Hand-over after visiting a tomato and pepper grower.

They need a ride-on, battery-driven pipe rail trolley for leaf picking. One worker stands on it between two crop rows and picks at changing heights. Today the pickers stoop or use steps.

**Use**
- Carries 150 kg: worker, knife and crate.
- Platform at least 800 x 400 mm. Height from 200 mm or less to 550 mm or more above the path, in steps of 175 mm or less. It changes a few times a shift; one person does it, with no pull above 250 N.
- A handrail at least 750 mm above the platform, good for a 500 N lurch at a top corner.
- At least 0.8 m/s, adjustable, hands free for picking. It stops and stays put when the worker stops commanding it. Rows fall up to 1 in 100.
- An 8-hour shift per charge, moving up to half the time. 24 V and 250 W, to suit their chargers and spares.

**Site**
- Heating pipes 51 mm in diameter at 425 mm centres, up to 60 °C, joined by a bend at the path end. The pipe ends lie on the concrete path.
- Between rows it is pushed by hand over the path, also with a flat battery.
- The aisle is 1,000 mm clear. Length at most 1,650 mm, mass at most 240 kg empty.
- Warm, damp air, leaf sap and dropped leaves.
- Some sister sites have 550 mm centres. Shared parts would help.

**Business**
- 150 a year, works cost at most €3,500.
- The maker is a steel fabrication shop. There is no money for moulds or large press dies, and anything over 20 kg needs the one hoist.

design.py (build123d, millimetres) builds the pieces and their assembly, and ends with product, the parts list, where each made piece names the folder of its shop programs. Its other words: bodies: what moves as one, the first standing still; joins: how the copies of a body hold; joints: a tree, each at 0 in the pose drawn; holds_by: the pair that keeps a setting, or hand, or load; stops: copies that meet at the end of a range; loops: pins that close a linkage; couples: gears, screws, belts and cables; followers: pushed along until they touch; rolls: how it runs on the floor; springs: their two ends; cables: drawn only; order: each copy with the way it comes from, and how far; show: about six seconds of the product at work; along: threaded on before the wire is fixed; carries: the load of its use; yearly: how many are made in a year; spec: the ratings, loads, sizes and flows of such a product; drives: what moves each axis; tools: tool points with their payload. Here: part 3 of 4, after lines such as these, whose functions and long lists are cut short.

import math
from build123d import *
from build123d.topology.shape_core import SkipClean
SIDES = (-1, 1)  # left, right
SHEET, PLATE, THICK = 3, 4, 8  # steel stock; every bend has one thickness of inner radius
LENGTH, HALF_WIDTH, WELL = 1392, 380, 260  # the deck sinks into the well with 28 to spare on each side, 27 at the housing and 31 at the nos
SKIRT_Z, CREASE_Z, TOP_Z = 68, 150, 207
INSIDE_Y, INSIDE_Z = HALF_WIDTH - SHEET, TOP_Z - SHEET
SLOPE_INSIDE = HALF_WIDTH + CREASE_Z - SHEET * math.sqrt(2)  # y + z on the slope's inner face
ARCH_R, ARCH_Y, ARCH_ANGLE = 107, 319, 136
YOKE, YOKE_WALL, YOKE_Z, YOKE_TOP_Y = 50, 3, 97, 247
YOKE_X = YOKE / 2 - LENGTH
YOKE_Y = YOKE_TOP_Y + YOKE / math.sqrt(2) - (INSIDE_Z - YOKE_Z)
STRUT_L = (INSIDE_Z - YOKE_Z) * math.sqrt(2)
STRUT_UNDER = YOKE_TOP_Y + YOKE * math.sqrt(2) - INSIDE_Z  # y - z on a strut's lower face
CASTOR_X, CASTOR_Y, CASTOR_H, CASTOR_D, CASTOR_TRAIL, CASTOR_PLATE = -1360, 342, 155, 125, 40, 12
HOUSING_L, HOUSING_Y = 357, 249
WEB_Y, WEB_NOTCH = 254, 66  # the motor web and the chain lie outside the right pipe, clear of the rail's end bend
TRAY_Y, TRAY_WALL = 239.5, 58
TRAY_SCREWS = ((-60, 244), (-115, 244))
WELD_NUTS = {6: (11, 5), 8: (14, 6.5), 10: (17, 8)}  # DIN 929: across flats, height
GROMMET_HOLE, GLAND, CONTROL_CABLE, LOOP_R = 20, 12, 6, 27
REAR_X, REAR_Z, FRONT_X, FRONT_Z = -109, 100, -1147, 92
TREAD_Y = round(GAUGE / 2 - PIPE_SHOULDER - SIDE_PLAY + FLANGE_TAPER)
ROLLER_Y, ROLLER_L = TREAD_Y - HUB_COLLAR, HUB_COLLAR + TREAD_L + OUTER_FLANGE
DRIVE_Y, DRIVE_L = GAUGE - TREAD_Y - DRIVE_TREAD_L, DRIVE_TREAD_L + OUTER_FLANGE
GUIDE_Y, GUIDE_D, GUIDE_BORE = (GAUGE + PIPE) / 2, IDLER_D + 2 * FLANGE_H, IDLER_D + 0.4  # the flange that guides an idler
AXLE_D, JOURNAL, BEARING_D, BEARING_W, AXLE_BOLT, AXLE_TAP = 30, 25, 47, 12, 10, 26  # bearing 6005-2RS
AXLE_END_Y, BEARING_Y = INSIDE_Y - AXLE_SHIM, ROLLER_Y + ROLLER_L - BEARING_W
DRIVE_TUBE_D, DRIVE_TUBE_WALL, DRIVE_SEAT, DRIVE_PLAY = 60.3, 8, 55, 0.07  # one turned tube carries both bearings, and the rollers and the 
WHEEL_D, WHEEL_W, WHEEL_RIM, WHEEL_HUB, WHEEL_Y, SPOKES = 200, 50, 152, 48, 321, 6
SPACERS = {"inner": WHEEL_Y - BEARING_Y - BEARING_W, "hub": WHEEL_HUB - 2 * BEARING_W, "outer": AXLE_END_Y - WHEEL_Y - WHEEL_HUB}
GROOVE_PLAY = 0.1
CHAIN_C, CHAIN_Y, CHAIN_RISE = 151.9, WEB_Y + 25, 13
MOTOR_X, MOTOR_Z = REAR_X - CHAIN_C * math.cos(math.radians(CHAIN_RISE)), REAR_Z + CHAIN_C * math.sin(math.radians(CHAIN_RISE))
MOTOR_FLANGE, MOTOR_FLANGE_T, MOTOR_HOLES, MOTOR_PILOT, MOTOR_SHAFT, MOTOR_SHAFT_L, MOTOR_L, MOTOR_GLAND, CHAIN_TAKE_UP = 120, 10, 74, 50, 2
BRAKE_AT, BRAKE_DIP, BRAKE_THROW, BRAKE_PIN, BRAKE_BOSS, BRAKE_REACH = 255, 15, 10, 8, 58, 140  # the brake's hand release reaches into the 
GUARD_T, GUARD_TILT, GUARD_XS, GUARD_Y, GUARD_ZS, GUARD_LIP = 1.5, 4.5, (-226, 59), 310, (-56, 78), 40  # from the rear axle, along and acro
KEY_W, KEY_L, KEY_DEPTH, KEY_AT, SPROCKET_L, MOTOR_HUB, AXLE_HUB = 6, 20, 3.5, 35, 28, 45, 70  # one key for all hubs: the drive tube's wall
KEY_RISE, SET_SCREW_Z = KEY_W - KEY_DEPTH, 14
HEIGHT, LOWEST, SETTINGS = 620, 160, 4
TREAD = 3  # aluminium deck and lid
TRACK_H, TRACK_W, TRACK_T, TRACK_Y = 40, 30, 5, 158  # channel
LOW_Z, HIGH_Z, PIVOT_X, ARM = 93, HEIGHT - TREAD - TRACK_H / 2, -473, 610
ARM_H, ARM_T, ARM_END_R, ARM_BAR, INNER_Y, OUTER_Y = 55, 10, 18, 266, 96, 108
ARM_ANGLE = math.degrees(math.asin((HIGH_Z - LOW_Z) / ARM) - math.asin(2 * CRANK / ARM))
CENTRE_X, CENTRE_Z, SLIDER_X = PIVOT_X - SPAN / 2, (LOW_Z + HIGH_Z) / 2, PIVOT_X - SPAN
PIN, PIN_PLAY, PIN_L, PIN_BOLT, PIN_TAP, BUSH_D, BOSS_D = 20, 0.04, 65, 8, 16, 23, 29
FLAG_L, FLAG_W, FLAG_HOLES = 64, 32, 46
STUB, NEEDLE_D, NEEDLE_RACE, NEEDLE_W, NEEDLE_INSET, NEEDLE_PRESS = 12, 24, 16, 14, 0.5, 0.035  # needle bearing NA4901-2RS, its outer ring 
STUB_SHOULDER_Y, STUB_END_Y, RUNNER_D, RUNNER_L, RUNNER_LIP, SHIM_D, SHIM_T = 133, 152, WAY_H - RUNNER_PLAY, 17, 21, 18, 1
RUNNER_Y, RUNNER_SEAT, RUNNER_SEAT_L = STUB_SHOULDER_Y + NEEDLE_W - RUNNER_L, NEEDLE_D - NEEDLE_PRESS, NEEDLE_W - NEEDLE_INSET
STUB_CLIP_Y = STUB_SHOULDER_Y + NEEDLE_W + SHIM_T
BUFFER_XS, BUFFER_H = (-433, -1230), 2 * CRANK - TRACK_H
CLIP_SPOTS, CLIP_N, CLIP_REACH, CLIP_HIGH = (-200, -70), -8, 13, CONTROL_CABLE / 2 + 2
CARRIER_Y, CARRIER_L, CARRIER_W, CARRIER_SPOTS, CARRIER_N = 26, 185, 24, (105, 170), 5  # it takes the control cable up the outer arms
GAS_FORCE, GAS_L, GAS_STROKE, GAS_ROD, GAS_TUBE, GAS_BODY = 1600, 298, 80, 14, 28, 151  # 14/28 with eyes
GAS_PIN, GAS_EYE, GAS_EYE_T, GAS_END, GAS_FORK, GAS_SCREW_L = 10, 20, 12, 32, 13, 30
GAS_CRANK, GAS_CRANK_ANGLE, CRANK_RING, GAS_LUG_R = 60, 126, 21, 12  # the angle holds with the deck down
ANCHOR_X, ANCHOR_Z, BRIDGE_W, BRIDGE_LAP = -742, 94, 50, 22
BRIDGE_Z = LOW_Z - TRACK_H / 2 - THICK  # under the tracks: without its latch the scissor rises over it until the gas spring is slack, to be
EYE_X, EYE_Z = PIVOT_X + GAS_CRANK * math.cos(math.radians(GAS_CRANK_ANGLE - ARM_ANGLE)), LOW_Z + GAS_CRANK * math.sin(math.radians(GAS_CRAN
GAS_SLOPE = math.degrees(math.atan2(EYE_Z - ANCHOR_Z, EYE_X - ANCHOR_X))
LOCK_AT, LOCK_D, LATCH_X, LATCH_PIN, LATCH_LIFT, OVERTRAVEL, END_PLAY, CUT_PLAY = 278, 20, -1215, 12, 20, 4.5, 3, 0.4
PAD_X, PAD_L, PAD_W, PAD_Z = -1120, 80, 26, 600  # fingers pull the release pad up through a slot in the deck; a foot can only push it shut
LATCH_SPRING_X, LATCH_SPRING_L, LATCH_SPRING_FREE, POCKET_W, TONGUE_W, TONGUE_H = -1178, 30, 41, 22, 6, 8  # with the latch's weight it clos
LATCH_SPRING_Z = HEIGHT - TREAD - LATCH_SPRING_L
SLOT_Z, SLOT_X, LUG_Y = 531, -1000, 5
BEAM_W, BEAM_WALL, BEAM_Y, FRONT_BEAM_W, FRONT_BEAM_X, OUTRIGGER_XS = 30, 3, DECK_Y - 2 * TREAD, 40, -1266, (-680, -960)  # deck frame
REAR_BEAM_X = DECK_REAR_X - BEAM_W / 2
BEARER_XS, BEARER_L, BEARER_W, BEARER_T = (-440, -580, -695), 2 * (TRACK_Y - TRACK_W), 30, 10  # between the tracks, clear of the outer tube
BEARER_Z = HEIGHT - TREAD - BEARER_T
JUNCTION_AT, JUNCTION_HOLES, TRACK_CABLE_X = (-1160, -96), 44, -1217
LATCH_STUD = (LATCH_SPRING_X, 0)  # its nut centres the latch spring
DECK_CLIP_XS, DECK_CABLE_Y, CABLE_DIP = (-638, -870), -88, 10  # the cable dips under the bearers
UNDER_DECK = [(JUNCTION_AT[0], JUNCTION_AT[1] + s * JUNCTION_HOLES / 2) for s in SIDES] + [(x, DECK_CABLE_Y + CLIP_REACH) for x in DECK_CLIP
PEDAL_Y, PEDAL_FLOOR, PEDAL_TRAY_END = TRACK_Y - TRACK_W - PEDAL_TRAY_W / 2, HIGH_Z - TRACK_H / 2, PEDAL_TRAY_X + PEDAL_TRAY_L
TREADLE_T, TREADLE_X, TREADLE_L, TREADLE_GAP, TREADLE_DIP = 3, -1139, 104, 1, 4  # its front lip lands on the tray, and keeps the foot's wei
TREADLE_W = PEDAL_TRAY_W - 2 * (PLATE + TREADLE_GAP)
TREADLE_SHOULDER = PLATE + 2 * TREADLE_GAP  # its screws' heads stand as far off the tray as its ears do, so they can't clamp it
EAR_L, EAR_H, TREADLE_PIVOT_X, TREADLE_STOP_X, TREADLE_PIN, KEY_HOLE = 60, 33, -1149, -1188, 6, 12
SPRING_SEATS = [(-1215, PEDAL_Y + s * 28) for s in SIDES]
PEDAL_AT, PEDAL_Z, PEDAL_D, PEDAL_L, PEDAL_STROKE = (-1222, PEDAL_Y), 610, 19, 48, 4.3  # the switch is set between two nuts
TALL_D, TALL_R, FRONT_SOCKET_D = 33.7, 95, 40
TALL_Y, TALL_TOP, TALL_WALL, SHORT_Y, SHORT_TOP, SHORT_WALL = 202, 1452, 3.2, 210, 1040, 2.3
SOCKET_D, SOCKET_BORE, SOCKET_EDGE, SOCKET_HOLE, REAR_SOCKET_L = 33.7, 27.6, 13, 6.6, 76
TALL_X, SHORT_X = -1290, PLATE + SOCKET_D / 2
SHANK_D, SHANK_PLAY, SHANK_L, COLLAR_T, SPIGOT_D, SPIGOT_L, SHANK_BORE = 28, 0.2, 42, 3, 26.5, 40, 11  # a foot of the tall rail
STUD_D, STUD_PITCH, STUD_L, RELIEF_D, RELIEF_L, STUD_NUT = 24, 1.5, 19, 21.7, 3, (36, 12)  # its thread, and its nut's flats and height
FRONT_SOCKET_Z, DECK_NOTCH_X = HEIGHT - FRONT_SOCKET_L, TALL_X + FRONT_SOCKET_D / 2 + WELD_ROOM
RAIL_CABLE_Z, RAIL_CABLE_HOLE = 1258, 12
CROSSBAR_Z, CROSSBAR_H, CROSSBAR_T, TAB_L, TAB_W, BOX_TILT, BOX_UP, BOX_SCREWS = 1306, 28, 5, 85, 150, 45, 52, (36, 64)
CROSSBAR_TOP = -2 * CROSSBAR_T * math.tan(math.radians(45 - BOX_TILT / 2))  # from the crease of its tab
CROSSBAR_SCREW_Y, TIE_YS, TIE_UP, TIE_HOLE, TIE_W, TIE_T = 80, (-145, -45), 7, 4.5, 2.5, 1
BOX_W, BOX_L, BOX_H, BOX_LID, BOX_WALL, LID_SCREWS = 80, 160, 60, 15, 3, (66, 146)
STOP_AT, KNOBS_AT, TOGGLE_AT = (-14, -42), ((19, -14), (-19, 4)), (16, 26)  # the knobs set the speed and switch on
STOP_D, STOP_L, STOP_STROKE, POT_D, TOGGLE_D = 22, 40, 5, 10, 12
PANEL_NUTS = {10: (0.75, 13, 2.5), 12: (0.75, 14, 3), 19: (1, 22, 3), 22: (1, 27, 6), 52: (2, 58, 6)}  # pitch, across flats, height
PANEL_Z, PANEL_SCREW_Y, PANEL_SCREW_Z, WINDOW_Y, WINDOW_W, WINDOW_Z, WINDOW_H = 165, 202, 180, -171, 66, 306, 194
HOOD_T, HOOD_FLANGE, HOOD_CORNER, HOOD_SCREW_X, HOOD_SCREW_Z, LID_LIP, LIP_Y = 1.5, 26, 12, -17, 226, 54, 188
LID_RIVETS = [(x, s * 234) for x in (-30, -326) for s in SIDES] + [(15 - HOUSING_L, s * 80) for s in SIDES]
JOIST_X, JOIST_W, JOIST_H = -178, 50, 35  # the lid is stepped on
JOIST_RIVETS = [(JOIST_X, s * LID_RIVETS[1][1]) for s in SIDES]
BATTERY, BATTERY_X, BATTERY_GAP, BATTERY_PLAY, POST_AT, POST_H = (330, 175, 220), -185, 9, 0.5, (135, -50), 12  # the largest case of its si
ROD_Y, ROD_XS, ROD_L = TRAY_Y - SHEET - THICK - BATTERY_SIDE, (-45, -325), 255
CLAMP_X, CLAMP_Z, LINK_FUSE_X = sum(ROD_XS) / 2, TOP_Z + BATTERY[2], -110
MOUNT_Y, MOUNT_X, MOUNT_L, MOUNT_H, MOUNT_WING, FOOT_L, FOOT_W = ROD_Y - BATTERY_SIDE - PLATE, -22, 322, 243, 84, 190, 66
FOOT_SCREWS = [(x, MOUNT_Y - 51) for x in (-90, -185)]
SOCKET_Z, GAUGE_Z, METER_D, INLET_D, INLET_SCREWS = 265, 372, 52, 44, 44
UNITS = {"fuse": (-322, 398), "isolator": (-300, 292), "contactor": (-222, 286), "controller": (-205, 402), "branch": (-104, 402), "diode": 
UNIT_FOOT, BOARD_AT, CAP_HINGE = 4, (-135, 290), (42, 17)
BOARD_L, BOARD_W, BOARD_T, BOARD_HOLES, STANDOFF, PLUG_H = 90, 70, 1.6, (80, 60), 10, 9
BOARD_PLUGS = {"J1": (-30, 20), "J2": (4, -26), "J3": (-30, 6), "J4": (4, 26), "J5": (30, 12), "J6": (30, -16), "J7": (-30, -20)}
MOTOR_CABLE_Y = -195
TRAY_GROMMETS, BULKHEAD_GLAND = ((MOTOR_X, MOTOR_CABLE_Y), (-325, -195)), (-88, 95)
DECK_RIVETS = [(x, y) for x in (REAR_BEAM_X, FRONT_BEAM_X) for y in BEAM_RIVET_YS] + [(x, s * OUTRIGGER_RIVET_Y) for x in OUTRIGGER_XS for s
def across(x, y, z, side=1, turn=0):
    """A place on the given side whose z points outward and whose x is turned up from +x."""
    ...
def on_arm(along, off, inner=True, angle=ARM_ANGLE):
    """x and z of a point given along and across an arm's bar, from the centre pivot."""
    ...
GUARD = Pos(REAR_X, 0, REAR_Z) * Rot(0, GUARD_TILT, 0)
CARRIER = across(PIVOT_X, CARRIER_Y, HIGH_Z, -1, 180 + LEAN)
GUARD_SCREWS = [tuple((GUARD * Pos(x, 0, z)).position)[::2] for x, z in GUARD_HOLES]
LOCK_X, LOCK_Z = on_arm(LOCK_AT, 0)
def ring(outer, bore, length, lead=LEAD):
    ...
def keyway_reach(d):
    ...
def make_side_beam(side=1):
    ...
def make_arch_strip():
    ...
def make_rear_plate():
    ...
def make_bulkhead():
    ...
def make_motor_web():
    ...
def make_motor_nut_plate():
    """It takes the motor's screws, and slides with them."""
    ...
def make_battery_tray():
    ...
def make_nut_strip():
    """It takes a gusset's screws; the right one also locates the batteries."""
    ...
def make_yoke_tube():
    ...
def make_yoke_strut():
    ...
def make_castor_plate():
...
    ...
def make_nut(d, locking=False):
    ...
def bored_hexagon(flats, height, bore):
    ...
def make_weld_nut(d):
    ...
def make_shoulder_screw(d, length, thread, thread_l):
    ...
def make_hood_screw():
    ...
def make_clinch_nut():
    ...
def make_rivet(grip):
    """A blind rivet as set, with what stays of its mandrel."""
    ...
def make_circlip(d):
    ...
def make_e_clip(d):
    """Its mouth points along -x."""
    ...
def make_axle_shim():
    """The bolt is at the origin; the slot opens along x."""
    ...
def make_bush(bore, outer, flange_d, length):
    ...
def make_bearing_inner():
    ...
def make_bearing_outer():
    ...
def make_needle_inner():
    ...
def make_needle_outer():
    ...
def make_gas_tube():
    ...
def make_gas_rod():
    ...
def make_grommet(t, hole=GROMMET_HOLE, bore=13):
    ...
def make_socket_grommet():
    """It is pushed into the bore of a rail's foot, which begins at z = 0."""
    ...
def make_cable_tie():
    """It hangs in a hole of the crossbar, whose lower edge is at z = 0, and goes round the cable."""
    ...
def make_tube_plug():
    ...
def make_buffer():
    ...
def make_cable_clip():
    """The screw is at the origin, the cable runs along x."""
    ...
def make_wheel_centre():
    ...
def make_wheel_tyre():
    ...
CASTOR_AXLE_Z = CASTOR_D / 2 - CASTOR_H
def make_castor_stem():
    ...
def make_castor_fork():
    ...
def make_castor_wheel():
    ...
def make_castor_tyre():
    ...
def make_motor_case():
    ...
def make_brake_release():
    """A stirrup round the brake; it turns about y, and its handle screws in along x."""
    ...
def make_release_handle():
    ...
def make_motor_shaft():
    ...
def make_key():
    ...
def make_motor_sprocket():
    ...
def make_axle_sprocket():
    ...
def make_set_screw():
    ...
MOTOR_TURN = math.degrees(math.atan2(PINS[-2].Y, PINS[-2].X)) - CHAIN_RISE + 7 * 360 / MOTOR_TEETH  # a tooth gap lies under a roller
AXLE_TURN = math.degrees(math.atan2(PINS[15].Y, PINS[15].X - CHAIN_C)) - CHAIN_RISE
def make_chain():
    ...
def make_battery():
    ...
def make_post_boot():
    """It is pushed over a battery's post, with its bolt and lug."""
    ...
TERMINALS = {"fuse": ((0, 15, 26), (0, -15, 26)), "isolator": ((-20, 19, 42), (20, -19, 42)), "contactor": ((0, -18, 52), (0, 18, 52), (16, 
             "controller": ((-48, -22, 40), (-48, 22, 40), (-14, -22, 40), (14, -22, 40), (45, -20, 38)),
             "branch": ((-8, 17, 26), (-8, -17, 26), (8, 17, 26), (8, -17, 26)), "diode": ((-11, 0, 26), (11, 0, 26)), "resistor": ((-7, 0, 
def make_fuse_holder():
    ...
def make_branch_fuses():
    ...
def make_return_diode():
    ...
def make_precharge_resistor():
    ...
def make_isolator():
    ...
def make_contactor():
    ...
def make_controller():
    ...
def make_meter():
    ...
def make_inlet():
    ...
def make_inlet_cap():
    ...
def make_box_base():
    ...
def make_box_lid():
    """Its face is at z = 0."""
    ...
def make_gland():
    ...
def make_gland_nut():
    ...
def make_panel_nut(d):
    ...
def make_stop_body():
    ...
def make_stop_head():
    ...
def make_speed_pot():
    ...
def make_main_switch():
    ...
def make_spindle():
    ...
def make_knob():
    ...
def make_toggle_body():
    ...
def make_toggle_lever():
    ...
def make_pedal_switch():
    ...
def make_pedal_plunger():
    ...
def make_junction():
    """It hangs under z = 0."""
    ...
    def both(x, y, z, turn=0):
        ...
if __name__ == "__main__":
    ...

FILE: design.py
    def inward(x, y, z, turn=0):
        return [place * Rot(180, 0, 0) for place in both(x, y, z, turn)]

    def facing(s, *at):
        """Upright, with y pointing out to that side."""
        return Location(at, (0, 0, 0 if s > 0 else 180))

    def arm_place(y, inner):
        turn = 180 - ARM_ANGLE if inner else ARM_ANGLE
        return across(CENTRE_X, y * (1 if inner else -1), CENTRE_Z, 1 if inner else -1, turn)

    def on_mount(x, z, out=0):
        return across(x, out - MOUNT_Y, z, -1)

    def on_wing(y, z, out=0):
        return Plane((MOUNT_X + out, y, z), (0, 1, 0), (1, 0, 0)).location

    FLIP = Rot(180, 0, 0)
    INNER_MID, OUTER_MID, OUTER_FACE = INNER_Y + ARM_T / 2, OUTER_Y + ARM_T / 2, OUTER_Y + ARM_T
    RUNNERS = [(s, z) for z in (LOW_Z, HIGH_Z) for s in SIDES]
    FLAGS = [*both(CENTRE_X, OUTER_FACE, CENTRE_Z, ARM_ANGLE), *both(PIVOT_X, TRACK_Y, LOW_Z), *both(PIVOT_X, TRACK_Y, HIGH_Z)]
    BEARINGS = [*both(REAR_X, BEARING_Y, REAR_Z), *both(REAR_X, WHEEL_Y, REAR_Z), *both(REAR_X, WHEEL_Y + WHEEL_HUB - BEARING_W, REAR_Z), *both(FRONT_X, ROLLER_Y, FRONT_Z), *both(FRONT_X, BEARING_Y, FRONT_Z)]
    CASTORS = [Pos(CASTOR_X, s * CASTOR_Y, CASTOR_H) for s in SIDES]
    CHAIN = across(MOTOR_X, -CHAIN_Y, MOTOR_Z, -1, -CHAIN_RISE)
    OUTPUT, PINION = across(MOTOR_X, WEB_Y, MOTOR_Z, 1, MOTOR_TURN), across(MOTOR_X, CHAIN_Y, MOTOR_Z, 1, MOTOR_TURN)
    SPROCKET, BRAKE = across(REAR_X, CHAIN_Y, REAR_Z, 1, AXLE_TURN), across(MOTOR_X, WEB_Y - BRAKE_AT, MOTOR_Z, 1, 180 + BRAKE_DIP)
    KEYS = [OUTPUT * Pos(MOTOR_SHAFT / 2, 0, KEY_AT), *[across(REAR_X, y, REAR_Z, 1, AXLE_TURN) * Pos(DRIVE_SEAT / 2, 0, 0) for y in DRIVE_KEY_YS]]
    SET_SCREWS = [PINION * Pos(MOTOR_SHAFT / 2 + KEY_RISE, 0, SET_SCREW_Z), SPROCKET * Rot(0, 0, 90) * Pos((DRIVE_SEAT - DRIVE_PLAY) / 2, 0, SET_SCREW_Z)]
    GAS_PINS, GAS_LUG_Y = ((EYE_X, EYE_Z), (ANCHOR_X, ANCHOR_Z)), (GAS_FORK + THICK) / 2
    MOTOR_BOLTS = [(MOTOR_X + a * MOTOR_HOLES / 2, MOTOR_Z + b * MOTOR_HOLES / 2) for a in SIDES for b in SIDES]
    REAR_SOCKETS = [Pos(SHORT_X, s * SHORT_Y, SHORT_Z) for s in SIDES]
    TAB = Pos(TALL_X + CROSSBAR_T / 2, 0, CROSSBAR_Z)
    BOX = TAB * Rot(0, BOX_TILT, 0) * Pos(-BOX_UP, 0, 0)
    FACE = BOX * Pos(0, 0, BOX_H)
    BATTERIES = [Location((BATTERY_X, ROD_Y + s * (BATTERY[1] + BATTERY_GAP) / 2, TOP_Z), (0, 0, 90 + 90 * s)) for s in SIDES]
    POSTS = {sign: [place * Pos(sign * POST_AT[0], POST_AT[1], BATTERY[2]) for place in BATTERIES] for sign in SIDES}
    LINK_FUSE = Location((LINK_FUSE_X, ROD_Y, CLAMP_Z + SHEET), (0, 0, 90))
    ARM_CLIPS = [arm_place(-INNER_Y, True) * Pos(s, CLIP_N, 0) for s in CLIP_SPOTS]
    CARRIER_CLIPS = [CARRIER * Location((s, CARRIER_N, PLATE), (0, 0, 180)) for s in CARRIER_SPOTS]
    DECK_CLIPS = [Pos(x, y, HEIGHT - TREAD) * FLIP for x, y in UNDER_DECK[2:]]
    BOARD_OUT = STANDOFF - PLATE
    TO_REAR, TO_FRONT = Rot(0, 90, 0), Rot(0, -90, 0)
    GLANDS = [(BOX * FLIP, BOX_WALL), (Pos(-HOUSING_L, *BULKHEAD_GLAND) * TO_FRONT, PLATE)]

    arch_strip, yoke_strut, castor_plate, nose_plate, lower_boss, upper_boss = make_arch_strip(), make_yoke_strut(), make_castor_plate(), make_nose_plate(), make_lower_boss(), make_upper_boss()
    drive_roller, idler_roller, stub_axle, bearing_inner, bearing_outer = make_drive_roller(), make_idler_roller(), make_stub_axle(), make_bearing_inner(), make_bearing_outer()
    spacer = {which: make_spacer(which) for which in SPACERS}
    wheel_centre, wheel_tyre = make_wheel_centre(), make_wheel_tyre()
    castor_stem, castor_fork, castor_wheel, castor_tyre = make_castor_stem(), make_castor_fork(), make_castor_wheel(), make_castor_tyre()
    inner_arm, outer_arm, inner_tube, upper_stub, lower_stub, runner = make_inner_arm(), make_outer_arm(), make_inner_tube(), make_upper_stub(), make_lower_stub(), make_runner()
    pivot_pin, flag_plate, pivot_bush, runner_shim = make_pivot_pin(), make_flag_plate(), make_bush(PIN, BUSH_D, 30, 11.5), ring(SHIM_D, STUB + 0.1, SHIM_T, 0)
    inner_hub, outer_hub, needle_inner, needle_outer, key = make_idler_inner_hub(), make_idler_outer_hub(), make_needle_inner(), make_needle_outer(), make_key()
    spring_crank, anchor_lug, gas_screw = make_spring_crank(), make_anchor_lug(), make_shoulder_screw(GAS_PIN, GAS_SCREW_L, 8, 13)
    circlip = {**{d: make_circlip(d) for d in (STUB, JOURNAL, DRIVE_SEAT)}, LOCK_D: make_e_clip(LOCK_D)}
    outrigger, deck_bearer, latch_lug, front_socket, rear_socket, gusset = make_outrigger(), make_deck_bearer(), make_latch_lug(), make_front_socket(), make_rear_socket(), make_gusset()
    button = {size: make_button_screw(*size) for size in ((10, 25), (8, 16), (6, 12), (6, 14), (6, 20), (6, 45), (5, 10), (5, 12), (4, 6), (4, 8), (4, 12), (4, 20), (3, 6))}
    lock_nut, small_nut, post_boot, fuse_holder, cable_tie = make_nut(8, True), make_nut(5, True), make_post_boot(), make_fuse_holder(), make_cable_tie()
    deck_rivet, lid_rivet, hood_screw, clinch_nut, tie_rod, standoff = make_rivet(TREAD + BEAM_WALL), make_rivet(TREAD + HOOD_T), make_hood_screw(), make_clinch_nut(), shank(8, ROD_L), ring(4.2, 3, STANDOFF, 0)
    buffer, cable_clip, tray_grommet, battery, pedal_spring, treadle_screw = make_buffer(), make_cable_clip(), make_grommet(SHEET), make_battery(), make_pedal_spring(), make_shoulder_screw(TREADLE_PIN, TREADLE_SHOULDER, 5, 7)
    knob, spindle_nut, tube_plug, gland, gland_nut, set_screw, nut_strip = make_knob(), make_panel_nut(POT_D), make_tube_plug(), make_gland(), make_gland_nut(), make_set_screw(), make_nut_strip()
    idler_flange, axle_shim, rail_foot, stud_nut, switch_nut = make_idler_flange(), make_axle_shim(), make_rail_foot(), bored_hexagon(*STUD_NUT, STUD_D), make_panel_nut(PEDAL_D)
    weld_nut = {d: make_weld_nut(d) for d in WELD_NUTS}

    assembly = Compound(children=[
        Location() * make_side_beam(-1),  # Left side beam-1
        Location() * make_side_beam(1),  # Right side beam-1
        *[Pos(REAR_X, s * (INSIDE_Y + ARCH_Y) / 2, REAR_Z) * arch_strip for s in SIDES],  # Arch strip
        Pos(-PLATE, 0, 0) * make_rear_plate(),  # Rear plate-1
        Pos(-HOUSING_L, 0, 0) * make_bulkhead(),  # Bulkhead-1
        Pos(0, WEB_Y, 0) * make_motor_web(),  # Motor web-1
        Pos(0, 0, INSIDE_Z) * make_battery_tray(),  # Battery tray-1
        *[Pos(0, s * (TRAY_Y - SHEET - THICK / 2), 0) * nut_strip for s in SIDES],  # Nut strip
        *[Pos(x, y, INSIDE_Z) * FLIP * weld_nut[6] for x, y in FOOT_SCREWS],  # Tray nut
        *[Pos(-PLATE, s * PANEL_SCREW_Y, PANEL_SCREW_Z) * TO_FRONT * weld_nut[8] for s in SIDES],  # Rear plate nut
        Pos(YOKE_X, 0, YOKE_Z) * make_yoke_tube(),  # Yoke tube-1
        *[facing(s, YOKE_X, s * YOKE_Y, YOKE_Z) * Rot(45, 0, 0) * Pos(0, STRUT_L / 2, 0) * yoke_strut for s in SIDES],  # Yoke strut
        *[facing(s, CASTOR_X, s * CASTOR_Y, CASTOR_H) * castor_plate for s in SIDES],  # Castor plate
        *[Pos(-LENGTH, s * (SLOPE_INSIDE + STRUT_UNDER) / 2, CASTOR_H + CASTOR_PLATE) * nose_plate for s in SIDES],  # Nose plate
        Pos(0, -TRACK_Y, LOW_Z) * make_lower_track(-1),  # Left lower track-1
        Pos(0, TRACK_Y, LOW_Z) * make_lower_track(1),  # Right lower track-1
        *[place * lower_boss for place in both(PIVOT_X, OUTER_Y, LOW_Z)],  # Lower boss
        Pos(ANCHOR_X, 0, BRIDGE_Z) * make_spring_bridge(),  # Spring bridge-1
        *[Pos(ANCHOR_X, s * GAS_LUG_Y, ANCHOR_Z) * anchor_lug for s in SIDES],  # Anchor lug
        *[Pos(x, s * (TRACK_Y - TRACK_W / 2), LOW_Z + TRACK_H / 2) * FLIP * buffer for x in BUFFER_XS for s in SIDES],  # Buffer

        across(REAR_X, -AXLE_END_Y, REAR_Z) * make_rear_axle(),  # Rear axle-1
        across(REAR_X, -DRIVE_TUBE_Y, REAR_Z, 1, AXLE_TURN) * make_drive_tube(),  # Drive tube-1
        *[place * drive_roller for place in both(REAR_X, DRIVE_Y, REAR_Z, AXLE_TURN)],  # Drive roller
        SPROCKET * make_axle_sprocket(),  # Axle sprocket-1
        *[across(REAR_X, y + GROOVE_PLAY / 2, REAR_Z) * circlip[DRIVE_SEAT] for y in DRIVE_GROOVE_YS],  # Drive circlip
        *[place * bearing_inner for place in BEARINGS],  # Bearing inner ring
        *[place * bearing_outer for place in BEARINGS],  # Bearing outer ring
        *[place * spacer["inner"] for place in both(REAR_X, BEARING_Y + BEARING_W, REAR_Z)],  # Inner spacer
        *[place * spacer["hub"] for place in both(REAR_X, WHEEL_Y + BEARING_W, REAR_Z)],  # Hub spacer
        *[place * spacer["outer"] for place in both(REAR_X, WHEEL_Y + WHEEL_HUB, REAR_Z)],  # Outer spacer
        *[place * wheel_centre for place in both(REAR_X, WHEEL_Y, REAR_Z)],  # Path wheel centre
        *[place * wheel_tyre for place in both(REAR_X, WHEEL_Y + WHEEL_HUB / 2, REAR_Z)],  # Path wheel tyre
        *[place * stub_axle for place in both(FRONT_X, TRACK_Y, FRONT_Z)],  # Stub axle
        *[place * idler_roller for place in both(FRONT_X, TREAD_Y, FRONT_Z)],  # Idler roller
        *[place * idler_flange for place in both(FRONT_X, GUIDE_Y, FRONT_Z)],  # Idler flange
        *[place * inner_hub for place in both(FRONT_X, ROLLER_Y, FRONT_Z)],  # Idler inner hub
        *[place * outer_hub for place in inward(FRONT_X, ROLLER_Y + ROLLER_L, FRONT_Z)],  # Idler outer hub
        *[place * circlip[JOURNAL] for z in STUB_AXLE_GROOVES for place in both(FRONT_X, TRACK_Y + z + GROOVE_PLAY / 2, FRONT_Z)],  # Axle circlip
        *[place * axle_shim for x, z in ((REAR_X, REAR_Z), (FRONT_X, FRONT_Z)) for place in both(x, AXLE_END_Y, z, 90)],  # Axle shim
        *[place * button[10, 25] for place in [*both(REAR_X, HALF_WIDTH, REAR_Z), *both(FRONT_X, HALF_WIDTH, FRONT_Z), *inward(FRONT_X, TRACK_Y - TRACK_T, FRONT_Z)]],  # Axle bolt
        *[place * castor_stem for place in CASTORS],  # Castor stem
        *[place * castor_fork for place in CASTORS],  # Castor fork
        *[place * across(-CASTOR_TRAIL, 0, CASTOR_AXLE_Z) * castor_wheel for place in CASTORS],  # Castor wheel
        *[place * across(-CASTOR_TRAIL, 0, CASTOR_AXLE_Z) * castor_tyre for place in CASTORS],  # Castor tyre

        across(MOTOR_X, WEB_Y, MOTOR_Z) * make_motor_case(),  # Gear motor case-1
        OUTPUT * make_motor_shaft(),  # Gear motor shaft-1
        BRAKE * make_brake_release(),  # Brake release-1
        BRAKE * Pos(BRAKE_BOSS, 0, 0) * TO_REAR * make_release_handle(),  # Release handle-1
        *[place * Pos(-KEY_DEPTH, 0, 0) * TO_REAR * key for place in KEYS],  # Key
        PINION * make_motor_sprocket(),  # Motor sprocket-1
        *[place * Pos(10, 0, 0) * TO_REAR * set_screw for place in SET_SCREWS],  # Set screw
        CHAIN * make_chain(),  # Chain-1
        across(MOTOR_X, WEB_Y + PLATE, MOTOR_Z) * make_motor_nut_plate(),  # Motor nut plate-1
        *[across(x, WEB_Y - MOTOR_FLANGE_T, z) * FLIP * button[6, 20] for x, z in MOTOR_BOLTS],  # Motor bolt
        GUARD * make_chain_guard(),  # Chain guard-1
        *[across(x, WEB_Y - GUARD_T, z) * FLIP * button[4, 6] for x, z in GUARD_SCREWS],  # Guard screw

        *[arm_place(s * INNER_MID, True) * inner_arm for s in SIDES],  # Inner arm
        *[arm_place(s * OUTER_MID, False) * outer_arm for s in SIDES],  # Outer arm
        *[across(x, -INNER_Y, z) * inner_tube for x, z in ((PIVOT_X, LOW_Z), (CENTRE_X, CENTRE_Z))],  # Inner tube
        across(PIVOT_X, -OUTER_Y, HIGH_Z) * make_outer_tube(),  # Outer tube-1
        CARRIER * make_cable_carrier(),  # Cable carrier-1
        *[Location((PIVOT_X, s * GAS_LUG_Y, LOW_Z), (0, ARM_ANGLE - GAS_CRANK_ANGLE, 0)) * spring_crank for s in SIDES],  # Spring crank
        across(EYE_X, 0, EYE_Z, 1, 180 + GAS_SLOPE) * make_gas_tube(),  # Gas spring tube-1
        across(ANCHOR_X, 0, ANCHOR_Z, 1, GAS_SLOPE) * make_gas_rod(),  # Gas spring rod-1
        *[across(x, GAS_SCREW_L - GAS_FORK / 2 - THICK, z) * FLIP * gas_screw for x, z in GAS_PINS],  # Gas spring screw
        *[across(x, GAS_SCREW_L - GAS_FORK / 2 - THICK, z) * lock_nut for x, z in GAS_PINS],  # Gas spring nut
        *[place * upper_stub for place in both(SLIDER_X, INNER_Y, HIGH_Z)],  # Upper stub
        *[place * lower_stub for place in both(SLIDER_X, OUTER_Y, LOW_Z)],  # Lower stub
        *[across(SLIDER_X, RUNNER_Y, z, s) * runner for s, z in RUNNERS],  # Runner
        *[across(SLIDER_X, STUB_SHOULDER_Y, z, s) * needle_inner for s, z in RUNNERS],  # Needle inner ring
        *[across(SLIDER_X, STUB_SHOULDER_Y + NEEDLE_INSET, z, s) * needle_outer for s, z in RUNNERS],  # Needle outer ring
        *[across(SLIDER_X, STUB_SHOULDER_Y + NEEDLE_W, z, s) * runner_shim for s, z in RUNNERS],  # Runner shim
        *[across(SLIDER_X, STUB_CLIP_Y + GROOVE_PLAY / 2, z, s) * circlip[STUB] for s, z in RUNNERS],  # Runner circlip
        *[place * pivot_bush for place in [*both(CENTRE_X, INNER_Y + ARM_T, CENTRE_Z), *both(PIVOT_X, INNER_Y + ARM_T, LOW_Z), *both(PIVOT_X, OUTER_FACE, HIGH_Z)]],  # Pivot bush
        across(CENTRE_X, -OUTER_FACE, CENTRE_Z) * make_centre_shaft(),  # Centre shaft-1
        *[place * Pos(0, 0, -PIN_L) * pivot_pin for place in FLAGS[2:]],  # Pivot pin
        *[place * flag_plate for place in FLAGS],  # Flag plate
        *[place * Pos(0, 0, PLATE) * button[8, 16] for place in FLAGS],  # Pin bolt
        *[place * Pos(s * FLAG_HOLES / 2, 0, PLATE) * button[5, 10] for place in FLAGS for s in SIDES],  # Flag screw
        across(LOCK_X, -LOCK_BAR_L / 2, LOCK_Z) * make_lock_bar(),  # Lock bar-1
        *[across(LOCK_X, z + GROOVE_PLAY / 2 - LOCK_BAR_L / 2, LOCK_Z) * circlip[LOCK_D] for z in LOCK_GROOVES],  # Lock bar circlip
        Location() * make_latch(),  # Latch-1
        Pos(PAD_X, -THICK / 2, PAD_Z) * make_release_pad(),  # Release pad-1
        Pos(LATCH_SPRING_X, 0, LATCH_SPRING_Z) * make_latch_spring(),  # Latch spring-1
        across(LATCH_X, LUG_Y + THICK + PLATE, HIGH_Z) * FLIP * make_shoulder_screw(LATCH_PIN, 2 * (LUG_Y + THICK) + PLATE, 10, 16),  # Latch screw-1
        across(LATCH_X, LUG_Y + THICK + PLATE, HIGH_Z) * weld_nut[10],  # Latch nut-1
        *[place * cable_clip for place in ARM_CLIPS + CARRIER_CLIPS + DECK_CLIPS],  # Cable clip
        *[place * Pos(0, 0, 2) * button[5, 10] for place in ARM_CLIPS + CARRIER_CLIPS],  # Clip screw

        Pos(0, -TRACK_Y, HIGH_Z) * make_upper_track(-1),  # Left upper track-1
        Pos(0, TRACK_Y, HIGH_Z) * make_upper_track(1),  # Right upper track-1
        *[place * upper_boss for place in both(PIVOT_X, TRACK_Y - TRACK_T - UPPER_BOSS_L, HIGH_Z)],  # Upper boss
        Pos(REAR_BEAM_X, 0, HIGH_Z) * make_deck_beam(),  # Deck beam-1
        Pos(FRONT_BEAM_X, 0, HIGH_Z) * make_front_beam(),  # Front beam-1
        *[facing(s, x, s * (BEAM_Y + TRACK_Y) / 2, HIGH_Z) * outrigger for x in OUTRIGGER_XS for s in SIDES],  # Outrigger
        *[Pos(LATCH_X, s * (LUG_Y + THICK / 2), HIGH_Z) * latch_lug for s in SIDES],  # Latch lug
        *[Pos(TALL_X, s * TALL_Y, FRONT_SOCKET_Z) * front_socket for s in SIDES],  # Front socket
        Pos(0, PEDAL_Y, 0) * make_pedal_tray(),  # Pedal tray-1
        *[Pos(x, 0, BEARER_Z) * deck_bearer for x in BEARER_XS],  # Deck bearer
        Pos(0, STRINGER_Y[-1], HEIGHT - TREAD) * make_stringer(-1),  # Left stringer-1
        Pos(0, STRINGER_Y[1], HEIGHT - TREAD) * make_stringer(1),  # Right stringer-1
        Pos(0, 0, HEIGHT) * make_deck_plate(),  # Deck plate-1
        *[Pos(x, y, HEIGHT) * deck_rivet for x, y in DECK_RIVETS],  # Deck rivet
        Pos(0, PEDAL_Y, HEIGHT) * make_treadle(),  # Treadle-1
        *[Pos(0, PEDAL_Y, 0) * place * treadle_screw for x in (TREADLE_PIVOT_X, TREADLE_STOP_X) for place in both(x, TREADLE_W / 2, HIGH_Z)],  # Treadle screw
        *[Pos(x, y, PEDAL_FLOOR) * pedal_spring for x, y in SPRING_SEATS],  # Pedal spring
        Pos(*PEDAL_AT, PEDAL_Z) * make_pedal_switch(),  # Pedal switch-1
        Pos(*PEDAL_AT, PEDAL_Z) * make_pedal_plunger(),  # Pedal switch plunger-1
        *[place * switch_nut for place in (Pos(*PEDAL_AT, PEDAL_FLOOR), Pos(*PEDAL_AT, PEDAL_FLOOR - PLATE) * FLIP)],  # Pedal switch nut
        Pos(*JUNCTION_AT, HEIGHT - TREAD) * make_junction(),  # Junction box-1
        *[Pos(x, y, HEIGHT) * button[5, 12] for x, y in (*UNDER_DECK, LATCH_STUD)],  # Deck screw

        *[Pos(x, y, PEDAL_FLOOR - PLATE) * FLIP * button[5, 12] for x, y in SPRING_SEATS],  # Deck screw
        *[Pos(x, y, HEIGHT - TREAD - foot) * FLIP * small_nut for spots, foot in ((UNDER_DECK, 2), ([LATCH_STUD], 0)) for x, y in spots],  # Deck nut
        *[Pos(x, y, PEDAL_FLOOR) * small_nut for x, y in SPRING_SEATS],  # Deck nut
        across(TRACK_CABLE_X, TRACK_Y, HIGH_Z, -1) * make_grommet(TRACK_T),  # Track grommet-1

        Pos(TALL_X, 0, TALL_Z) * make_tall_rail(),  # Tall rail-1
        TAB * make_crossbar(),  # Crossbar-1
        *[TAB * Pos(0, s * CROSSBAR_SCREW_Y, CROSSBAR_TOP - CROSSBAR_H / 2) * TO_REAR * button[4, 6] for s in SIDES],  # Crossbar screw
        *[TAB * Pos(-CROSSBAR_T / 2, y, CROSSBAR_TOP - CROSSBAR_H) * cable_tie for y in TIE_YS],  # Cable tie
        Pos(SHORT_X, 0, SHORT_Z) * make_short_rail(),  # Short rail-1
        *[place * tube_plug for place in REAR_SOCKETS],  # Tube plug
        *[Pos(TALL_X, s * TALL_Y, HEIGHT) * rail_foot for s in SIDES],  # Rail foot
        *[Pos(TALL_X, s * TALL_Y, FRONT_SOCKET_Z) * FLIP * stud_nut for s in SIDES],  # Rail foot nut
        *[Pos(PLATE + SOCKET_D, y, z) * TO_REAR * button[6, 45] for y, z in RAIL_BOLTS],  # Rail bolt
        Pos(TALL_X, -TALL_Y, HEIGHT - SHANK_L - STUD_L) * make_socket_grommet(),  # Socket grommet-1
        across(TALL_X, TALL_D / 2 - TALL_Y, RAIL_CABLE_Z) * make_grommet(PLATE, RAIL_CABLE_HOLE, 8),  # Rail grommet-1
        BOX * make_box_base(),  # Control box-1
        FACE * make_box_lid(),  # Control box lid-1
        *[BOX * Pos(a * BOX_SCREWS[0] / 2, b * BOX_SCREWS[1] / 2, -CROSSBAR_T) * FLIP * button[4, 12] for a in SIDES for b in SIDES],  # Box screw
        *[FACE * Pos(a * LID_SCREWS[0] / 2, b * LID_SCREWS[1] / 2, -3) * button[4, 20] for a in SIDES for b in SIDES],  # Box lid screw
        *[place * gland for place, wall in GLANDS],  # Gland
        *[place * Pos(0, 0, -wall) * FLIP * gland_nut for place, wall in GLANDS],  # Gland nut
        FACE * Pos(*STOP_AT) * make_stop_body(),  # Emergency stop-1
        FACE * Pos(*STOP_AT) * make_stop_head(),  # Emergency stop head-1
        FACE * Pos(*STOP_AT, -BOX_WALL) * FLIP * make_panel_nut(STOP_D),  # Emergency stop nut-1
        FACE * Pos(*KNOBS_AT[0]) * make_speed_pot(),  # Speed potentiometer-1
        FACE * Pos(*KNOBS_AT[0]) * make_spindle(),  # Potentiometer spindle-1
        FACE * Pos(*KNOBS_AT[1]) * make_main_switch(),  # Main switch-1
        FACE * Pos(*KNOBS_AT[1]) * make_spindle(),  # Main switch spindle-1
        *[FACE * Pos(*at) * spindle_nut for at in KNOBS_AT],  # Spindle nut
        *[FACE * Pos(*at) * knob for at in KNOBS_AT],  # Knob
        FACE * Pos(*TOGGLE_AT) * make_toggle_body(),  # Direction switch-1
        FACE * Pos(*TOGGLE_AT, 4) * make_toggle_lever(),  # Direction switch lever-1
        FACE * Pos(*TOGGLE_AT) * make_panel_nut(TOGGLE_D),  # Direction switch nut-1

        Location() * make_rear_panel(),  # Rear panel-1
        *[Pos(0, s * (TRAY_Y + PLATE / 2), 0) * gusset for s in SIDES],  # Gusset
        *[place * rear_socket for place in REAR_SOCKETS],  # Rear socket
        *[Pos(0, y, z) * TO_FRONT * weld_nut[6] for y, z in RAIL_BOLTS],  # Rail nut
        *[Pos(PLATE, s * PANEL_SCREW_Y, PANEL_SCREW_Z) * TO_REAR * button[8, 16] for s in SIDES],  # Panel screw
        *[place * button[6, 14] for x, z in TRAY_SCREWS for place in both(x, TRAY_Y + PLATE, z)],  # Gusset screw
        *[place * clinch_nut for place in both(HOOD_SCREW_X, TRAY_Y + PLATE, HOOD_SCREW_Z)],  # Hood nut
        Location() * make_hood(),  # Hood-1
        Pos(0, 0, HEIGHT) * make_lid(),  # Lid-1
        *[Pos(x, y, HEIGHT) * lid_rivet for x, y in LID_RIVETS],  # Lid rivet
        Pos(JOIST_X, 0, HEIGHT - TREAD - HOOD_T) * make_lid_joist(),  # Lid joist-1
        *[Pos(x, y, HEIGHT) * deck_rivet for x, y in JOIST_RIVETS],  # Joist rivet
        *[place * hood_screw for place in both(HOOD_SCREW_X, HOUSING_Y, HOOD_SCREW_Z)],  # Hood screw
        *[place * battery for place in BATTERIES],  # Battery
        *[place * post_boot for place in POSTS[1]],  # Plus boot
        *[place * post_boot for place in POSTS[-1]],  # Minus boot
        Pos(CLAMP_X, ROD_Y, CLAMP_Z) * make_battery_clamp(),  # Battery clamp-1
        LINK_FUSE * fuse_holder,  # Link fuse-1
        *[Pos(x, ROD_Y, CLAMP_Z + SHEET + UNIT_FOOT) * button[4, 8] for x in LINK_FUSE_SCREWS],  # Link fuse screw
        *[Pos(x, ROD_Y, (INSIDE_Z + CLAMP_Z + SHEET + ROD_L) / 2) * tie_rod for x in ROD_XS],  # Tie rod
        *[place * lock_nut for x in ROD_XS for place in (Pos(x, ROD_Y, INSIDE_Z) * FLIP, Pos(x, ROD_Y, CLAMP_Z + SHEET))],  # Tie rod nut
        Location() * make_electrics_plate(),  # Electrics plate-1
        *[Pos(x, y, TOP_Z + PLATE) * button[6, 12] for x, y in FOOT_SCREWS],  # Foot screw
        on_mount(*UNITS["fuse"]) * fuse_holder,  # Main fuse-1
        on_mount(*UNITS["isolator"]) * make_isolator(),  # Isolator-1
        on_mount(*UNITS["contactor"]) * make_contactor(),  # Contactor-1
        on_mount(*UNITS["controller"]) * make_controller(),  # Speed controller-1
        on_mount(*UNITS["branch"]) * make_branch_fuses(),  # Branch fuses-1
        on_mount(*UNITS["diode"]) * make_return_diode(),  # Return diode-1
        on_mount(*UNITS["resistor"]) * make_precharge_resistor(),  # Precharge resistor-1
        *[place * button[4, 8] for place in [on_mount(x, z, UNIT_FOOT) for x, z in UNIT_SCREWS] + [on_wing(y, z, UNIT_FOOT) for y, z in INLET_HOLES]],  # Unit screw
        *[on_mount(x, z, -PLATE) * standoff for x, z in BOARD_POSTS],  # Standoff
        on_mount(*BOARD_AT, BOARD_OUT) * make_interlock_board(),  # Interlock board-1
        *[on_mount(x, z, BOARD_OUT + BOARD_T) * button[3, 6] for x, z in BOARD_POSTS],  # Board screw
        on_wing(WINDOW_Y, GAUGE_Z) * make_meter(),  # Battery indicator-1
        on_wing(WINDOW_Y, GAUGE_Z, -PLATE) * Rot(180, 0, 90) * make_panel_nut(METER_D),  # Indicator nut-1
        on_wing(WINDOW_Y, SOCKET_Z) * make_inlet(),  # Charging socket-1
        on_wing(WINDOW_Y, SOCKET_Z) * make_inlet_cap(),  # Charging socket cap-1
        *[Pos(x, y, TOP_Z) * tray_grommet for x, y in TRAY_GROMMETS],  # Tray grommet
    ])


def copies(name, *numbers):
    return [f"{name}-{n}" for n in numbers]


def every(name, count):
    return copies(name, *range(1, count + 1))


def thread(male, d, pitch, start, end):
    return {"male": male, "d": d, "pitch": pitch, "from": list(start), "to": list(end)}


def tapped(d, pitch, grid, z, depth):
    return [thread(False, d, pitch, (a * grid[0] / 2, b * grid[1] / 2, z), (a * grid[0] / 2, b * grid[1] / 2, z + depth)) for a in SIDES for b in SIDES]


def made(folder, material, finish, **more):
    return {"folder": folder, "material": material, "finish": finish, **more}


def bought(name, material, finish, grams, **more):
    return {"bought": name, "material": material, "finish": finish, "grams": grams, **more}


def button_screw(size):
    return {"bought": f"ISO7380 {size}", "finish": "zinc steel"}


def neck(d, z0, z1):
    return [thread(True, d, PANEL_NUTS[d][0], (0, 0, z0), (0, 0, z1))]


def panel_nut(d, material, finish, grams):
    pitch, flats, high = PANEL_NUTS[d]
    return bought(f"panel nut M{d} x {pitch}", material, finish, grams, threads=[thread(False, d, pitch, (0, 0, 0), (0, 0, high))])


def weld_on_nut(d, pitch, grams):
    return bought(f"hexagon weld nut DIN 929 M{d}", S235, GREY, grams, threads=[thread(False, d, pitch, (0, 0, 0), (0, 0, WELD_NUTS[d][1]))])


def rivet(length, grams):
    return bought(f"blind rivet ISO 15983 4.8 x {length}, stainless", STAINLESS, "stainless steel", grams, set=True)


def hinge(name, on, moves, at, axis=(0, 1, 0), **more):
    return {"name": name, "type": "hinge", "on": on, "moves": moves, "at": list(at), "axis": list(axis), **more}


def put(names, way=None, travel=40, **more):
    return {"put": [names] if isinstance(names, str) else names, **({"from": list(way), "travel": travel} if way else {}), **more}


def from_both(name, first=1, travel=40, outside=1):
    """A left and a right copy, each from its own side."""
    return [put(f"{name}-{first + k}", (0, s * outside, 0), travel) for k, s in enumerate(SIDES)]


def bearing(n):
    return [f"Bearing inner ring-{n}", f"Bearing outer ring-{n}"]


def on_box(x, y, z=0):
    """A point given on the control box's face."""
    return list((Pos(TALL_X + CROSSBAR_T / 2, 0, CROSSBAR_Z) * Rot(0, BOX_TILT, 0) * Pos(x - BOX_UP, y, z + BOX_H)).position)


def terminal(unit, n, out=0):
    x, z, y = TERMINALS[unit][n]
    return UNITS[unit][0] + x, MOUNT_Y - y - out, UNITS[unit][1] + z


def plug(name, out=0):
    return BOARD_AT[0] + BOARD_PLUGS[name][0], MOUNT_Y + PLATE - STANDOFF - BOARD_T - PLUG_H - out, BOARD_AT[1] + BOARD_PLUGS[name][1]


def post(end, side, up=0):
    return BATTERY_X + end * POST_AT[0], ROD_Y + side * ((BATTERY[1] + BATTERY_GAP) / 2 - POST_AT[1]), TOP_Z + BATTERY[2] + POST_H + 6 + up


def along_arm(along, off=CLIP_N + CLIP_REACH):
    x, z = on_arm(along, off)
    return x, CLIP_HIGH - INNER_Y, z


def along_carrier(along):
    return tuple((CARRIER * Pos(along, CARRIER_N - CLIP_REACH, PLATE + CLIP_HIGH)).position)


def at_link_fuse(n, up=0):
    x, y, z = TERMINALS["fuse"][n]
    return LINK_FUSE_X - y, ROD_Y + x, CLAMP_Z + SHEET + z + up


def motor_lead(dx, off):
    """From the motor's gland up through the tray."""
    tail, x = WEB_Y - MOTOR_L - MOTOR_GLAND, MOTOR_X + dx
    return [*[(x, y, MOTOR_Z + off) for y in (tail, tail - 20, MOTOR_CABLE_Y + 45)], *[(x, MOTOR_CABLE_Y + off, z) for z in (MOTOR_Z + 50, TOP_Z + 10)]]


def heading(angle):
    """A direction in the side view, turned up from +x."""
    return math.cos(math.radians(angle)), 0, math.sin(math.radians(angle))


def at_junction(x, y=0):
    return JUNCTION_AT[0] + x, JUNCTION_AT[1] + y, HEIGHT - TREAD - 10


def under_deck(bearer_x, clip_x):
    """Under a bearer, and up through the clip ahead of it."""
    return [(bearer_x, DECK_CABLE_Y, BEARER_Z - CABLE_DIP, *FRONT), *[(clip_x - s * 10, DECK_CABLE_Y, HEIGHT - TREAD - CLIP_HIGH, *FRONT) for s in SIDES]]


def quarter(start, way, to, r=LOOP_R):
    """Points, with their headings, of a bend that leaves start along way and ends along to."""
    way, to = Vector(way), Vector(to)
    return [(*(Vector(start) + (way * math.sin(a) + to * (1 - math.cos(a))) * r), *(way * math.cos(a) + to * math.sin(a))) for a in (0, math.pi / 4, math.pi / 2)]


def cable(d, finish, *way):
    """way: a body's name, then the points that lie on it. At a point that has no heading of its own, the cable heads between its neighbours."""
    spots, bodies = [entry for entry in way if not isinstance(entry, str)], []
    for entry in way:
        if isinstance(entry, str):
            body = entry
        else:
            bodies.append(body)
    points = [Vector(*spot[:3]) for spot in spots]
    legs = [b - a for a, b in zip(points, points[1:])]
    headings = [spot[3:] or (a / a.length ** 2 + b / b.length ** 2).normalized() for spot, a, b in zip(spots, legs[:1] + legs, legs + legs[-1:])]
    return {"d": d, "finish": finish, "through": [[body, list(p), list(h)] for body, p, h in zip(bodies, points, headings)]}


S235, S355, STAINLESS, ALUMINIUM = "mild steel S235", "structural steel S355", "stainless steel 304", "aluminium 5052-H32"
GREY, GREEN, ZINC, BLACK, RED_LEAD, BLACK_LEAD = "#34434d paint", "#1f9a25 paint", "zinc steel", "black plastic", "#b02018 rubber", "black rubber"
HANDS = dict(zip(("left", "right"), SIDES))
ABOVE, BELOW, REAR, FRONT, RIGHT, LEFT = (0, 0, 1), (0, 0, -1), (1, 0, 0), (-1, 0, 0), (0, 1, 0), (0, -1, 0)
BOX_OUT = (math.sin(math.radians(BOX_TILT)), 0, math.cos(math.radians(BOX_TILT)))
BOX_BACK = [-v for v in BOX_OUT]
TIE_Z = CROSSBAR_Z + CROSSBAR_TOP - CROSSBAR_H - CONTROL_CABLE / 2
PEDAL_ANGLE = math.degrees(TREADLE_DIP / (TREADLE_PIVOT_X - TREADLE_X + TREADLE_L))
GEAR_MOTOR = "planetary gear motor 24 V DC 250 W, 2800 rpm, 12:1, IP54, with 24 V 11 W spring brake, latching hand release and its microswitch"
GAS_SPRING = f"gas spring with eyes {GAS_ROD}/{GAS_TUBE}, stroke {GAS_STROKE}, length {GAS_L}, {GAS_FORCE} N"
NEEDLE_BEARING, BOOT = "needle roller bearing NA4901-2RS, 12 x 24 x 14, sealed", "insulating boot for an M8 battery terminal"
CASTOR = "swivel castor 125 x 34, rubber tyre, foot guard, M12 stem, 150 kg"
PATH_WHEEL = "wheel 200 x 50, solid rubber on aluminium, seats for 6005 bearings, 350 kg"
STOP_BUTTON, POT, TOGGLE = "emergency stop 22 mm, latching, 2 NC, 24 V 3 A, IP65", "potentiometer 5k, sealed, 6 mm knurled spindle", "toggle switch on-off-on, 24 V 10 A, IP67"
ROTARY = "rotary switch off-on, 24 V 3 A, sealed, 6 mm knurled spindle"
PEDAL_SWITCH, INLET, ENCLOSURE = "plunger switch 19 mm, sprung, 1 NO, closes at 1.8 of 4.3 mm, 24 V 2 A, IP67", "charging socket 24 V 16 A, 2 poles and pilot, sprung cap, IP44", "enclosure 160 x 80 x 60, ABS, brass inserts, IP65, drilled"
DECK_RIVETING, LID_RIVETING = every("Deck rivet", len(DECK_RIVETS)), every("Lid rivet", len(LID_RIVETS))
SIDE_BEAMS, LOWER_TRACKS, UPPER_TRACKS, STRINGERS = [[f"{hand} {name}-1" for hand in ("Left", "Right")] for name in ("side beam", "lower track", "upper track", "stringer")]
BEARERS = every("Deck bearer", len(BEARER_XS))

product = {
    "name": "Pipe rail trolley for leaf picking",
    "yearly": 150,
    "pieces": {
        "Left side beam": made("left_side_beam", S235, GREY),
        "Right side beam": made("right_side_beam", S235, GREY),
        "Arch strip": made("arch_strip", S235, GREY),
        "Rear plate": made("rear_plate", S235, GREY),
        "Bulkhead": made("bulkhead", S235, GREY),
        "Motor web": made("motor_web", S235, GREY),
        "Battery tray": made("battery_tray", S235, GREY),
        "Nut strip": made("nut_strip", S235, GREY),
        "Motor nut plate": made("motor_nut_plate", S235, ZINC),
        "Yoke tube": made("yoke_tube", S235, GREY),
        "Yoke strut": made("yoke_strut", S235, GREY),
        "Castor plate": made("castor_plate", S235, GREY),
        "Nose plate": made("nose_plate", S235, GREY),
        "Left lower track": made("left_lower_track", S355, GREY),
        "Right lower track": made("right_lower_track", S355, GREY),
        "Lower boss": made("lower_boss", S355, GREY),
        "Spring bridge": made("spring_bridge", S355, GREY),
        "Anchor lug": made("anchor_lug", S355, GREY),
        "Rear axle": made("rear_axle", "steel C45", ZINC),
        "Drive tube": made("drive_tube", S355, ZINC),
        "Drive roller": made("drive_roller", S355, ZINC),
        "Inner spacer": made("inner_spacer", S355, ZINC),
        "Hub spacer": made("hub_spacer", S355, ZINC),
        "Outer spacer": made("outer_spacer", S355, ZINC),
        "Stub axle": made("stub_axle", "steel C45", ZINC),
        "Idler roller": made("idler_roller", S355, ZINC),
        "Idler flange": made("idler_flange", S355, ZINC),
        "Idler inner hub": made("idler_inner_hub", S355, "black paint"),
        "Idler outer hub": made("idler_outer_hub", S355, "black paint"),
        "Chain guard": made("chain_guard", "steel DC01", GREY),
        "Inner arm": made("inner_arm", S355, GREEN),
        "Outer arm": made("outer_arm", S355, GREEN),
        "Inner tube": made("inner_tube", S355, GREEN),
        "Outer tube": made("outer_tube", S355, GREEN),
        "Spring crank": made("spring_crank", S355, GREEN),
        "Cable carrier": made("cable_carrier", S355, GREEN),
        "Upper stub": made("upper_stub", S355, GREEN),
        "Lower stub": made("lower_stub", S355, GREEN),
        "Runner": made("runner", "steel C45", ZINC),
        "Centre shaft": made("centre_shaft", "steel C45", ZINC),
        "Pivot pin": made("pivot_pin", "steel C45", ZINC),
        "Flag plate": made("flag_plate", S235, ZINC),
        "Lock bar": made("lock_bar", "alloy steel 42CrMo4", GREEN),
        "Latch": made("latch", S355, GREY),
        "Release pad": made("release_pad", S355, GREY),
        "Latch spring": made("latch_spring", STAINLESS, "stainless steel"),
        "Left upper track": made("left_upper_track", S355, GREY),
        "Right upper track": made("right_upper_track", S355, GREY),
        "Upper boss": made("upper_boss", S355, GREY),
        "Deck beam": made("deck_beam", S235, GREY),
        "Front beam": made("front_beam", S355, GREY),
        "Outrigger": made("outrigger", S235, GREY),
        "Latch lug": made("latch_lug", S355, GREY),
        "Front socket": made("front_socket", S355, GREY),
        "Pedal tray": made("pedal_tray", S235, GREY),
        "Deck plate": made("deck_plate", ALUMINIUM, "aluminium"),
        "Treadle": made("treadle", STAINLESS, "stainless steel"),
        "Pedal spring": made("pedal_spring", STAINLESS, "stainless steel"),
        "Tall rail": made("tall_rail", S355, ZINC),
        "Rail foot": made("rail_foot", S355, ZINC, threads=[thread(True, STUD_D, STUD_PITCH, (0, 0, -SHANK_L - RELIEF_L), (0, 0, -SHANK_L - STUD_L))]),
        "Crossbar": made("crossbar", S235, ZINC),
        "Short rail": made("short_rail", S355, ZINC),
        "Rear panel": made("rear_panel", S355, GREY),
        "Gusset": made("gusset", S355, GREY),
        "Rear socket": made("rear_socket", S355, GREY),
        "Hood": made("hood", STAINLESS, "stainless steel"),
        "Lid joist": made("lid_joist", STAINLESS, "stainless steel"),
        "Lid": made("lid", ALUMINIUM, "aluminium"),
        "Battery clamp": made("battery_clamp", S235, GREY),
        "Electrics plate": made("electrics_plate", S235, GREY),
        "Interlock board": made("interlock_board", "FR4", "green plastic"),
        "Deck bearer": made("deck_bearer", S355, GREY),
        "Left stringer": made("left_stringer", S355, GREY),
        "Right stringer": made("right_stringer", S355, GREY),

        # Screws and set screws that have no lock nut are fitted with medium threadlocker.
        **{name: weld_on_nut(6, 1, 2.8) for name in ("Tray nut", "Rail nut")},
        "Rear plate nut": weld_on_nut(8, 1.25, 5.8),
        "Buffer": {"bought": "FOOT 20x4"},
        "Axle sprocket": bought("sprocket 08B-1, 21 teeth, induction hardened, bore 55, keyway 6", "steel C45", "blackened steel", 400, threads=[thread(False, 6, 1, (0, DRIVE_SEAT / 2, SET_SCREW_Z), (0, AXLE_HUB / 2, SET_SCREW_Z))]),
        "Drive circlip": bought("shaft circlip DIN 471 55 x 2", "spring steel", "blackened steel", 14, flexible=True),
        "Bearing inner ring": {"bought": "BEARING 6005"},
        "Bearing outer ring": {"bought": "BEARING 6005"},
        "Path wheel centre": bought(PATH_WHEEL, "aluminium A380", "aluminium", 760),
        "Path wheel tyre": bought(PATH_WHEEL, "rubber", BLACK_LEAD, 760),
        "Axle circlip": bought("shaft circlip DIN 471 25 x 1.2, groove 23.9 x 1.3", "spring steel", "blackened steel", 2, flexible=True),
        "Runner circlip": bought("shaft circlip DIN 471 12 x 1, groove 11.5 x 1.1", "spring steel", "blackened steel", 0.5, flexible=True),
        "Lock bar circlip": bought("E-type shaft circlip DIN 6799 15, groove 15 x 1.6", "spring steel", "blackened steel", 3.9),
        "Axle shim": bought("slotted machinery shim 50 x 50 x 3, slot 13, stainless, from a set of 1 to 6 thick", STAINLESS, "stainless steel", 48),
        "Axle bolt": button_screw("M10x25"),
        "Castor stem": bought(CASTOR, "steel", ZINC, 80, threads=[thread(True, 12, 1.75, (0, 0, 0), (0, 0, 12))]),
        "Castor fork": bought(CASTOR, "steel", ZINC, 600),
        "Castor wheel": bought(CASTOR, "PP", "#c9ccce plastic", 130),
        "Castor tyre": bought(CASTOR, "rubber", BLACK_LEAD, 250),
        "Gear motor case": bought(GEAR_MOTOR, "steel", "black paint", 5900),
        "Gear motor shaft": bought(GEAR_MOTOR, "steel", "steel", 200),
        "Brake release": bought(GEAR_MOTOR, "steel", ZINC, 80, threads=[thread(False, 8, 1.25, (BRAKE_BOSS, 0, 0), (BRAKE_BOSS - 12, 0, 0))]),
        "Release handle": bought("lever handle 10 x 80, M8, with a 20 mm ball knob", "steel", ZINC, 60, threads=[thread(True, 8, 1.25, (0, 0, 0), (0, 0, -10))]),
        "Key": bought("parallel key DIN6885 A 6 x 6 x 20, steel C45", "steel C45", "steel", 5),
        "Motor sprocket": bought("sprocket 08B-1, 15 teeth, bore 20, keyway 6", "steel C45", "blackened steel", 341, threads=[thread(False, 6, 1, (keyway_reach(MOTOR_SHAFT), 0, SET_SCREW_Z), (MOTOR_HUB / 2, 0, SET_SCREW_Z))]),
        "Set screw": {"bought": "ISO4026 M6x10"},
        "Chain": bought("roller chain ISO 606 08B-1, 42 links with connecting link", "steel", "blackened steel", 374),
        "Motor bolt": button_screw("M6x20"),
        "Guard screw": button_screw("M4x6"),
        "Needle inner ring": bought(NEEDLE_BEARING, "bearing steel 100Cr6", "steel", 9),
        "Needle outer ring": bought(NEEDLE_BEARING, "bearing steel 100Cr6", "steel", 20),
        "Runner shim": bought("shim washer DIN 988 12 x 18 x 1", "spring steel", "steel", 1.1),
        "Gas spring tube": bought(GAS_SPRING, S235, "black paint", 225),
        "Gas spring rod": bought(GAS_SPRING, "steel C45", "chrome", 215),
        "Gas spring screw": bought("shoulder screw 10 x 30, M8, ISO 7379, 12.9", "steel", "blackened steel", 32, threads=[thread(True, 8, 1.25, (0, 0, 0), (0, 0, -13))]),
        "Gas spring nut": {"bought": "ISO7040 M8"},
        "Pivot bush": bought("flanged composite bush 20 x 23 x 11.5, flange 30", "steel", "bronze", 12),
        "Pin bolt": button_screw("M8x16"),
        "Flag screw": button_screw("M5x10"),
        "Latch screw": bought("shoulder screw 12 x 30, M10, ISO 7379, 12.9", "steel", "blackened steel", 50, threads=[thread(True, 10, 1.5, (0, 0, 0), (0, 0, -16))]),
        "Latch nut": weld_on_nut(10, 1.5, 9.6),
        "Cable clip": bought("P-clip 6 mm for an M5 screw", "PA6", BLACK, 2),
        "Clip screw": button_screw("M5x10"),
        "Deck rivet": rivet(12, 2.2),
        "Joist rivet": rivet(12, 2.2),
        "Lid rivet": rivet(10, 2),
        "Treadle screw": bought("shoulder screw 6 x 6, M5, stainless", STAINLESS, "stainless steel", 4, threads=[thread(True, 5, 0.8, (0, 0, 0), (0, 0, -7))]),
        "Pedal switch": bought(PEDAL_SWITCH, STAINLESS, "stainless steel", 45, threads=neck(PEDAL_D, 0, 5 - PEDAL_L)),
        "Pedal switch plunger": bought(PEDAL_SWITCH, STAINLESS, "stainless steel", 4),
        "Pedal switch nut": panel_nut(PEDAL_D, STAINLESS, "stainless steel", 3),
        "Junction box": bought("T distributor with three keyed M12 plugs, 12 poles, 24 V 2 A, IP67", "PA6", BLACK, 45),
        "Deck screw": button_screw("M5x12"),
        "Deck nut": {"bought": "ISO7040 M5"},
        "Track grommet": bought("push-in rubber grommet, 20 mm hole, 13 mm bore, 5 mm panel", "rubber", BLACK_LEAD, 2.2, flexible=True),
        "Tray grommet": bought("push-in rubber grommet, 20 mm hole, 13 mm bore, 3 mm panel", "rubber", BLACK_LEAD, 2.2, flexible=True),
        "Socket grommet": bought("push-in rubber sleeve grommet, 11 mm hole, 7 mm bore", "rubber", BLACK_LEAD, 0.9, flexible=True),
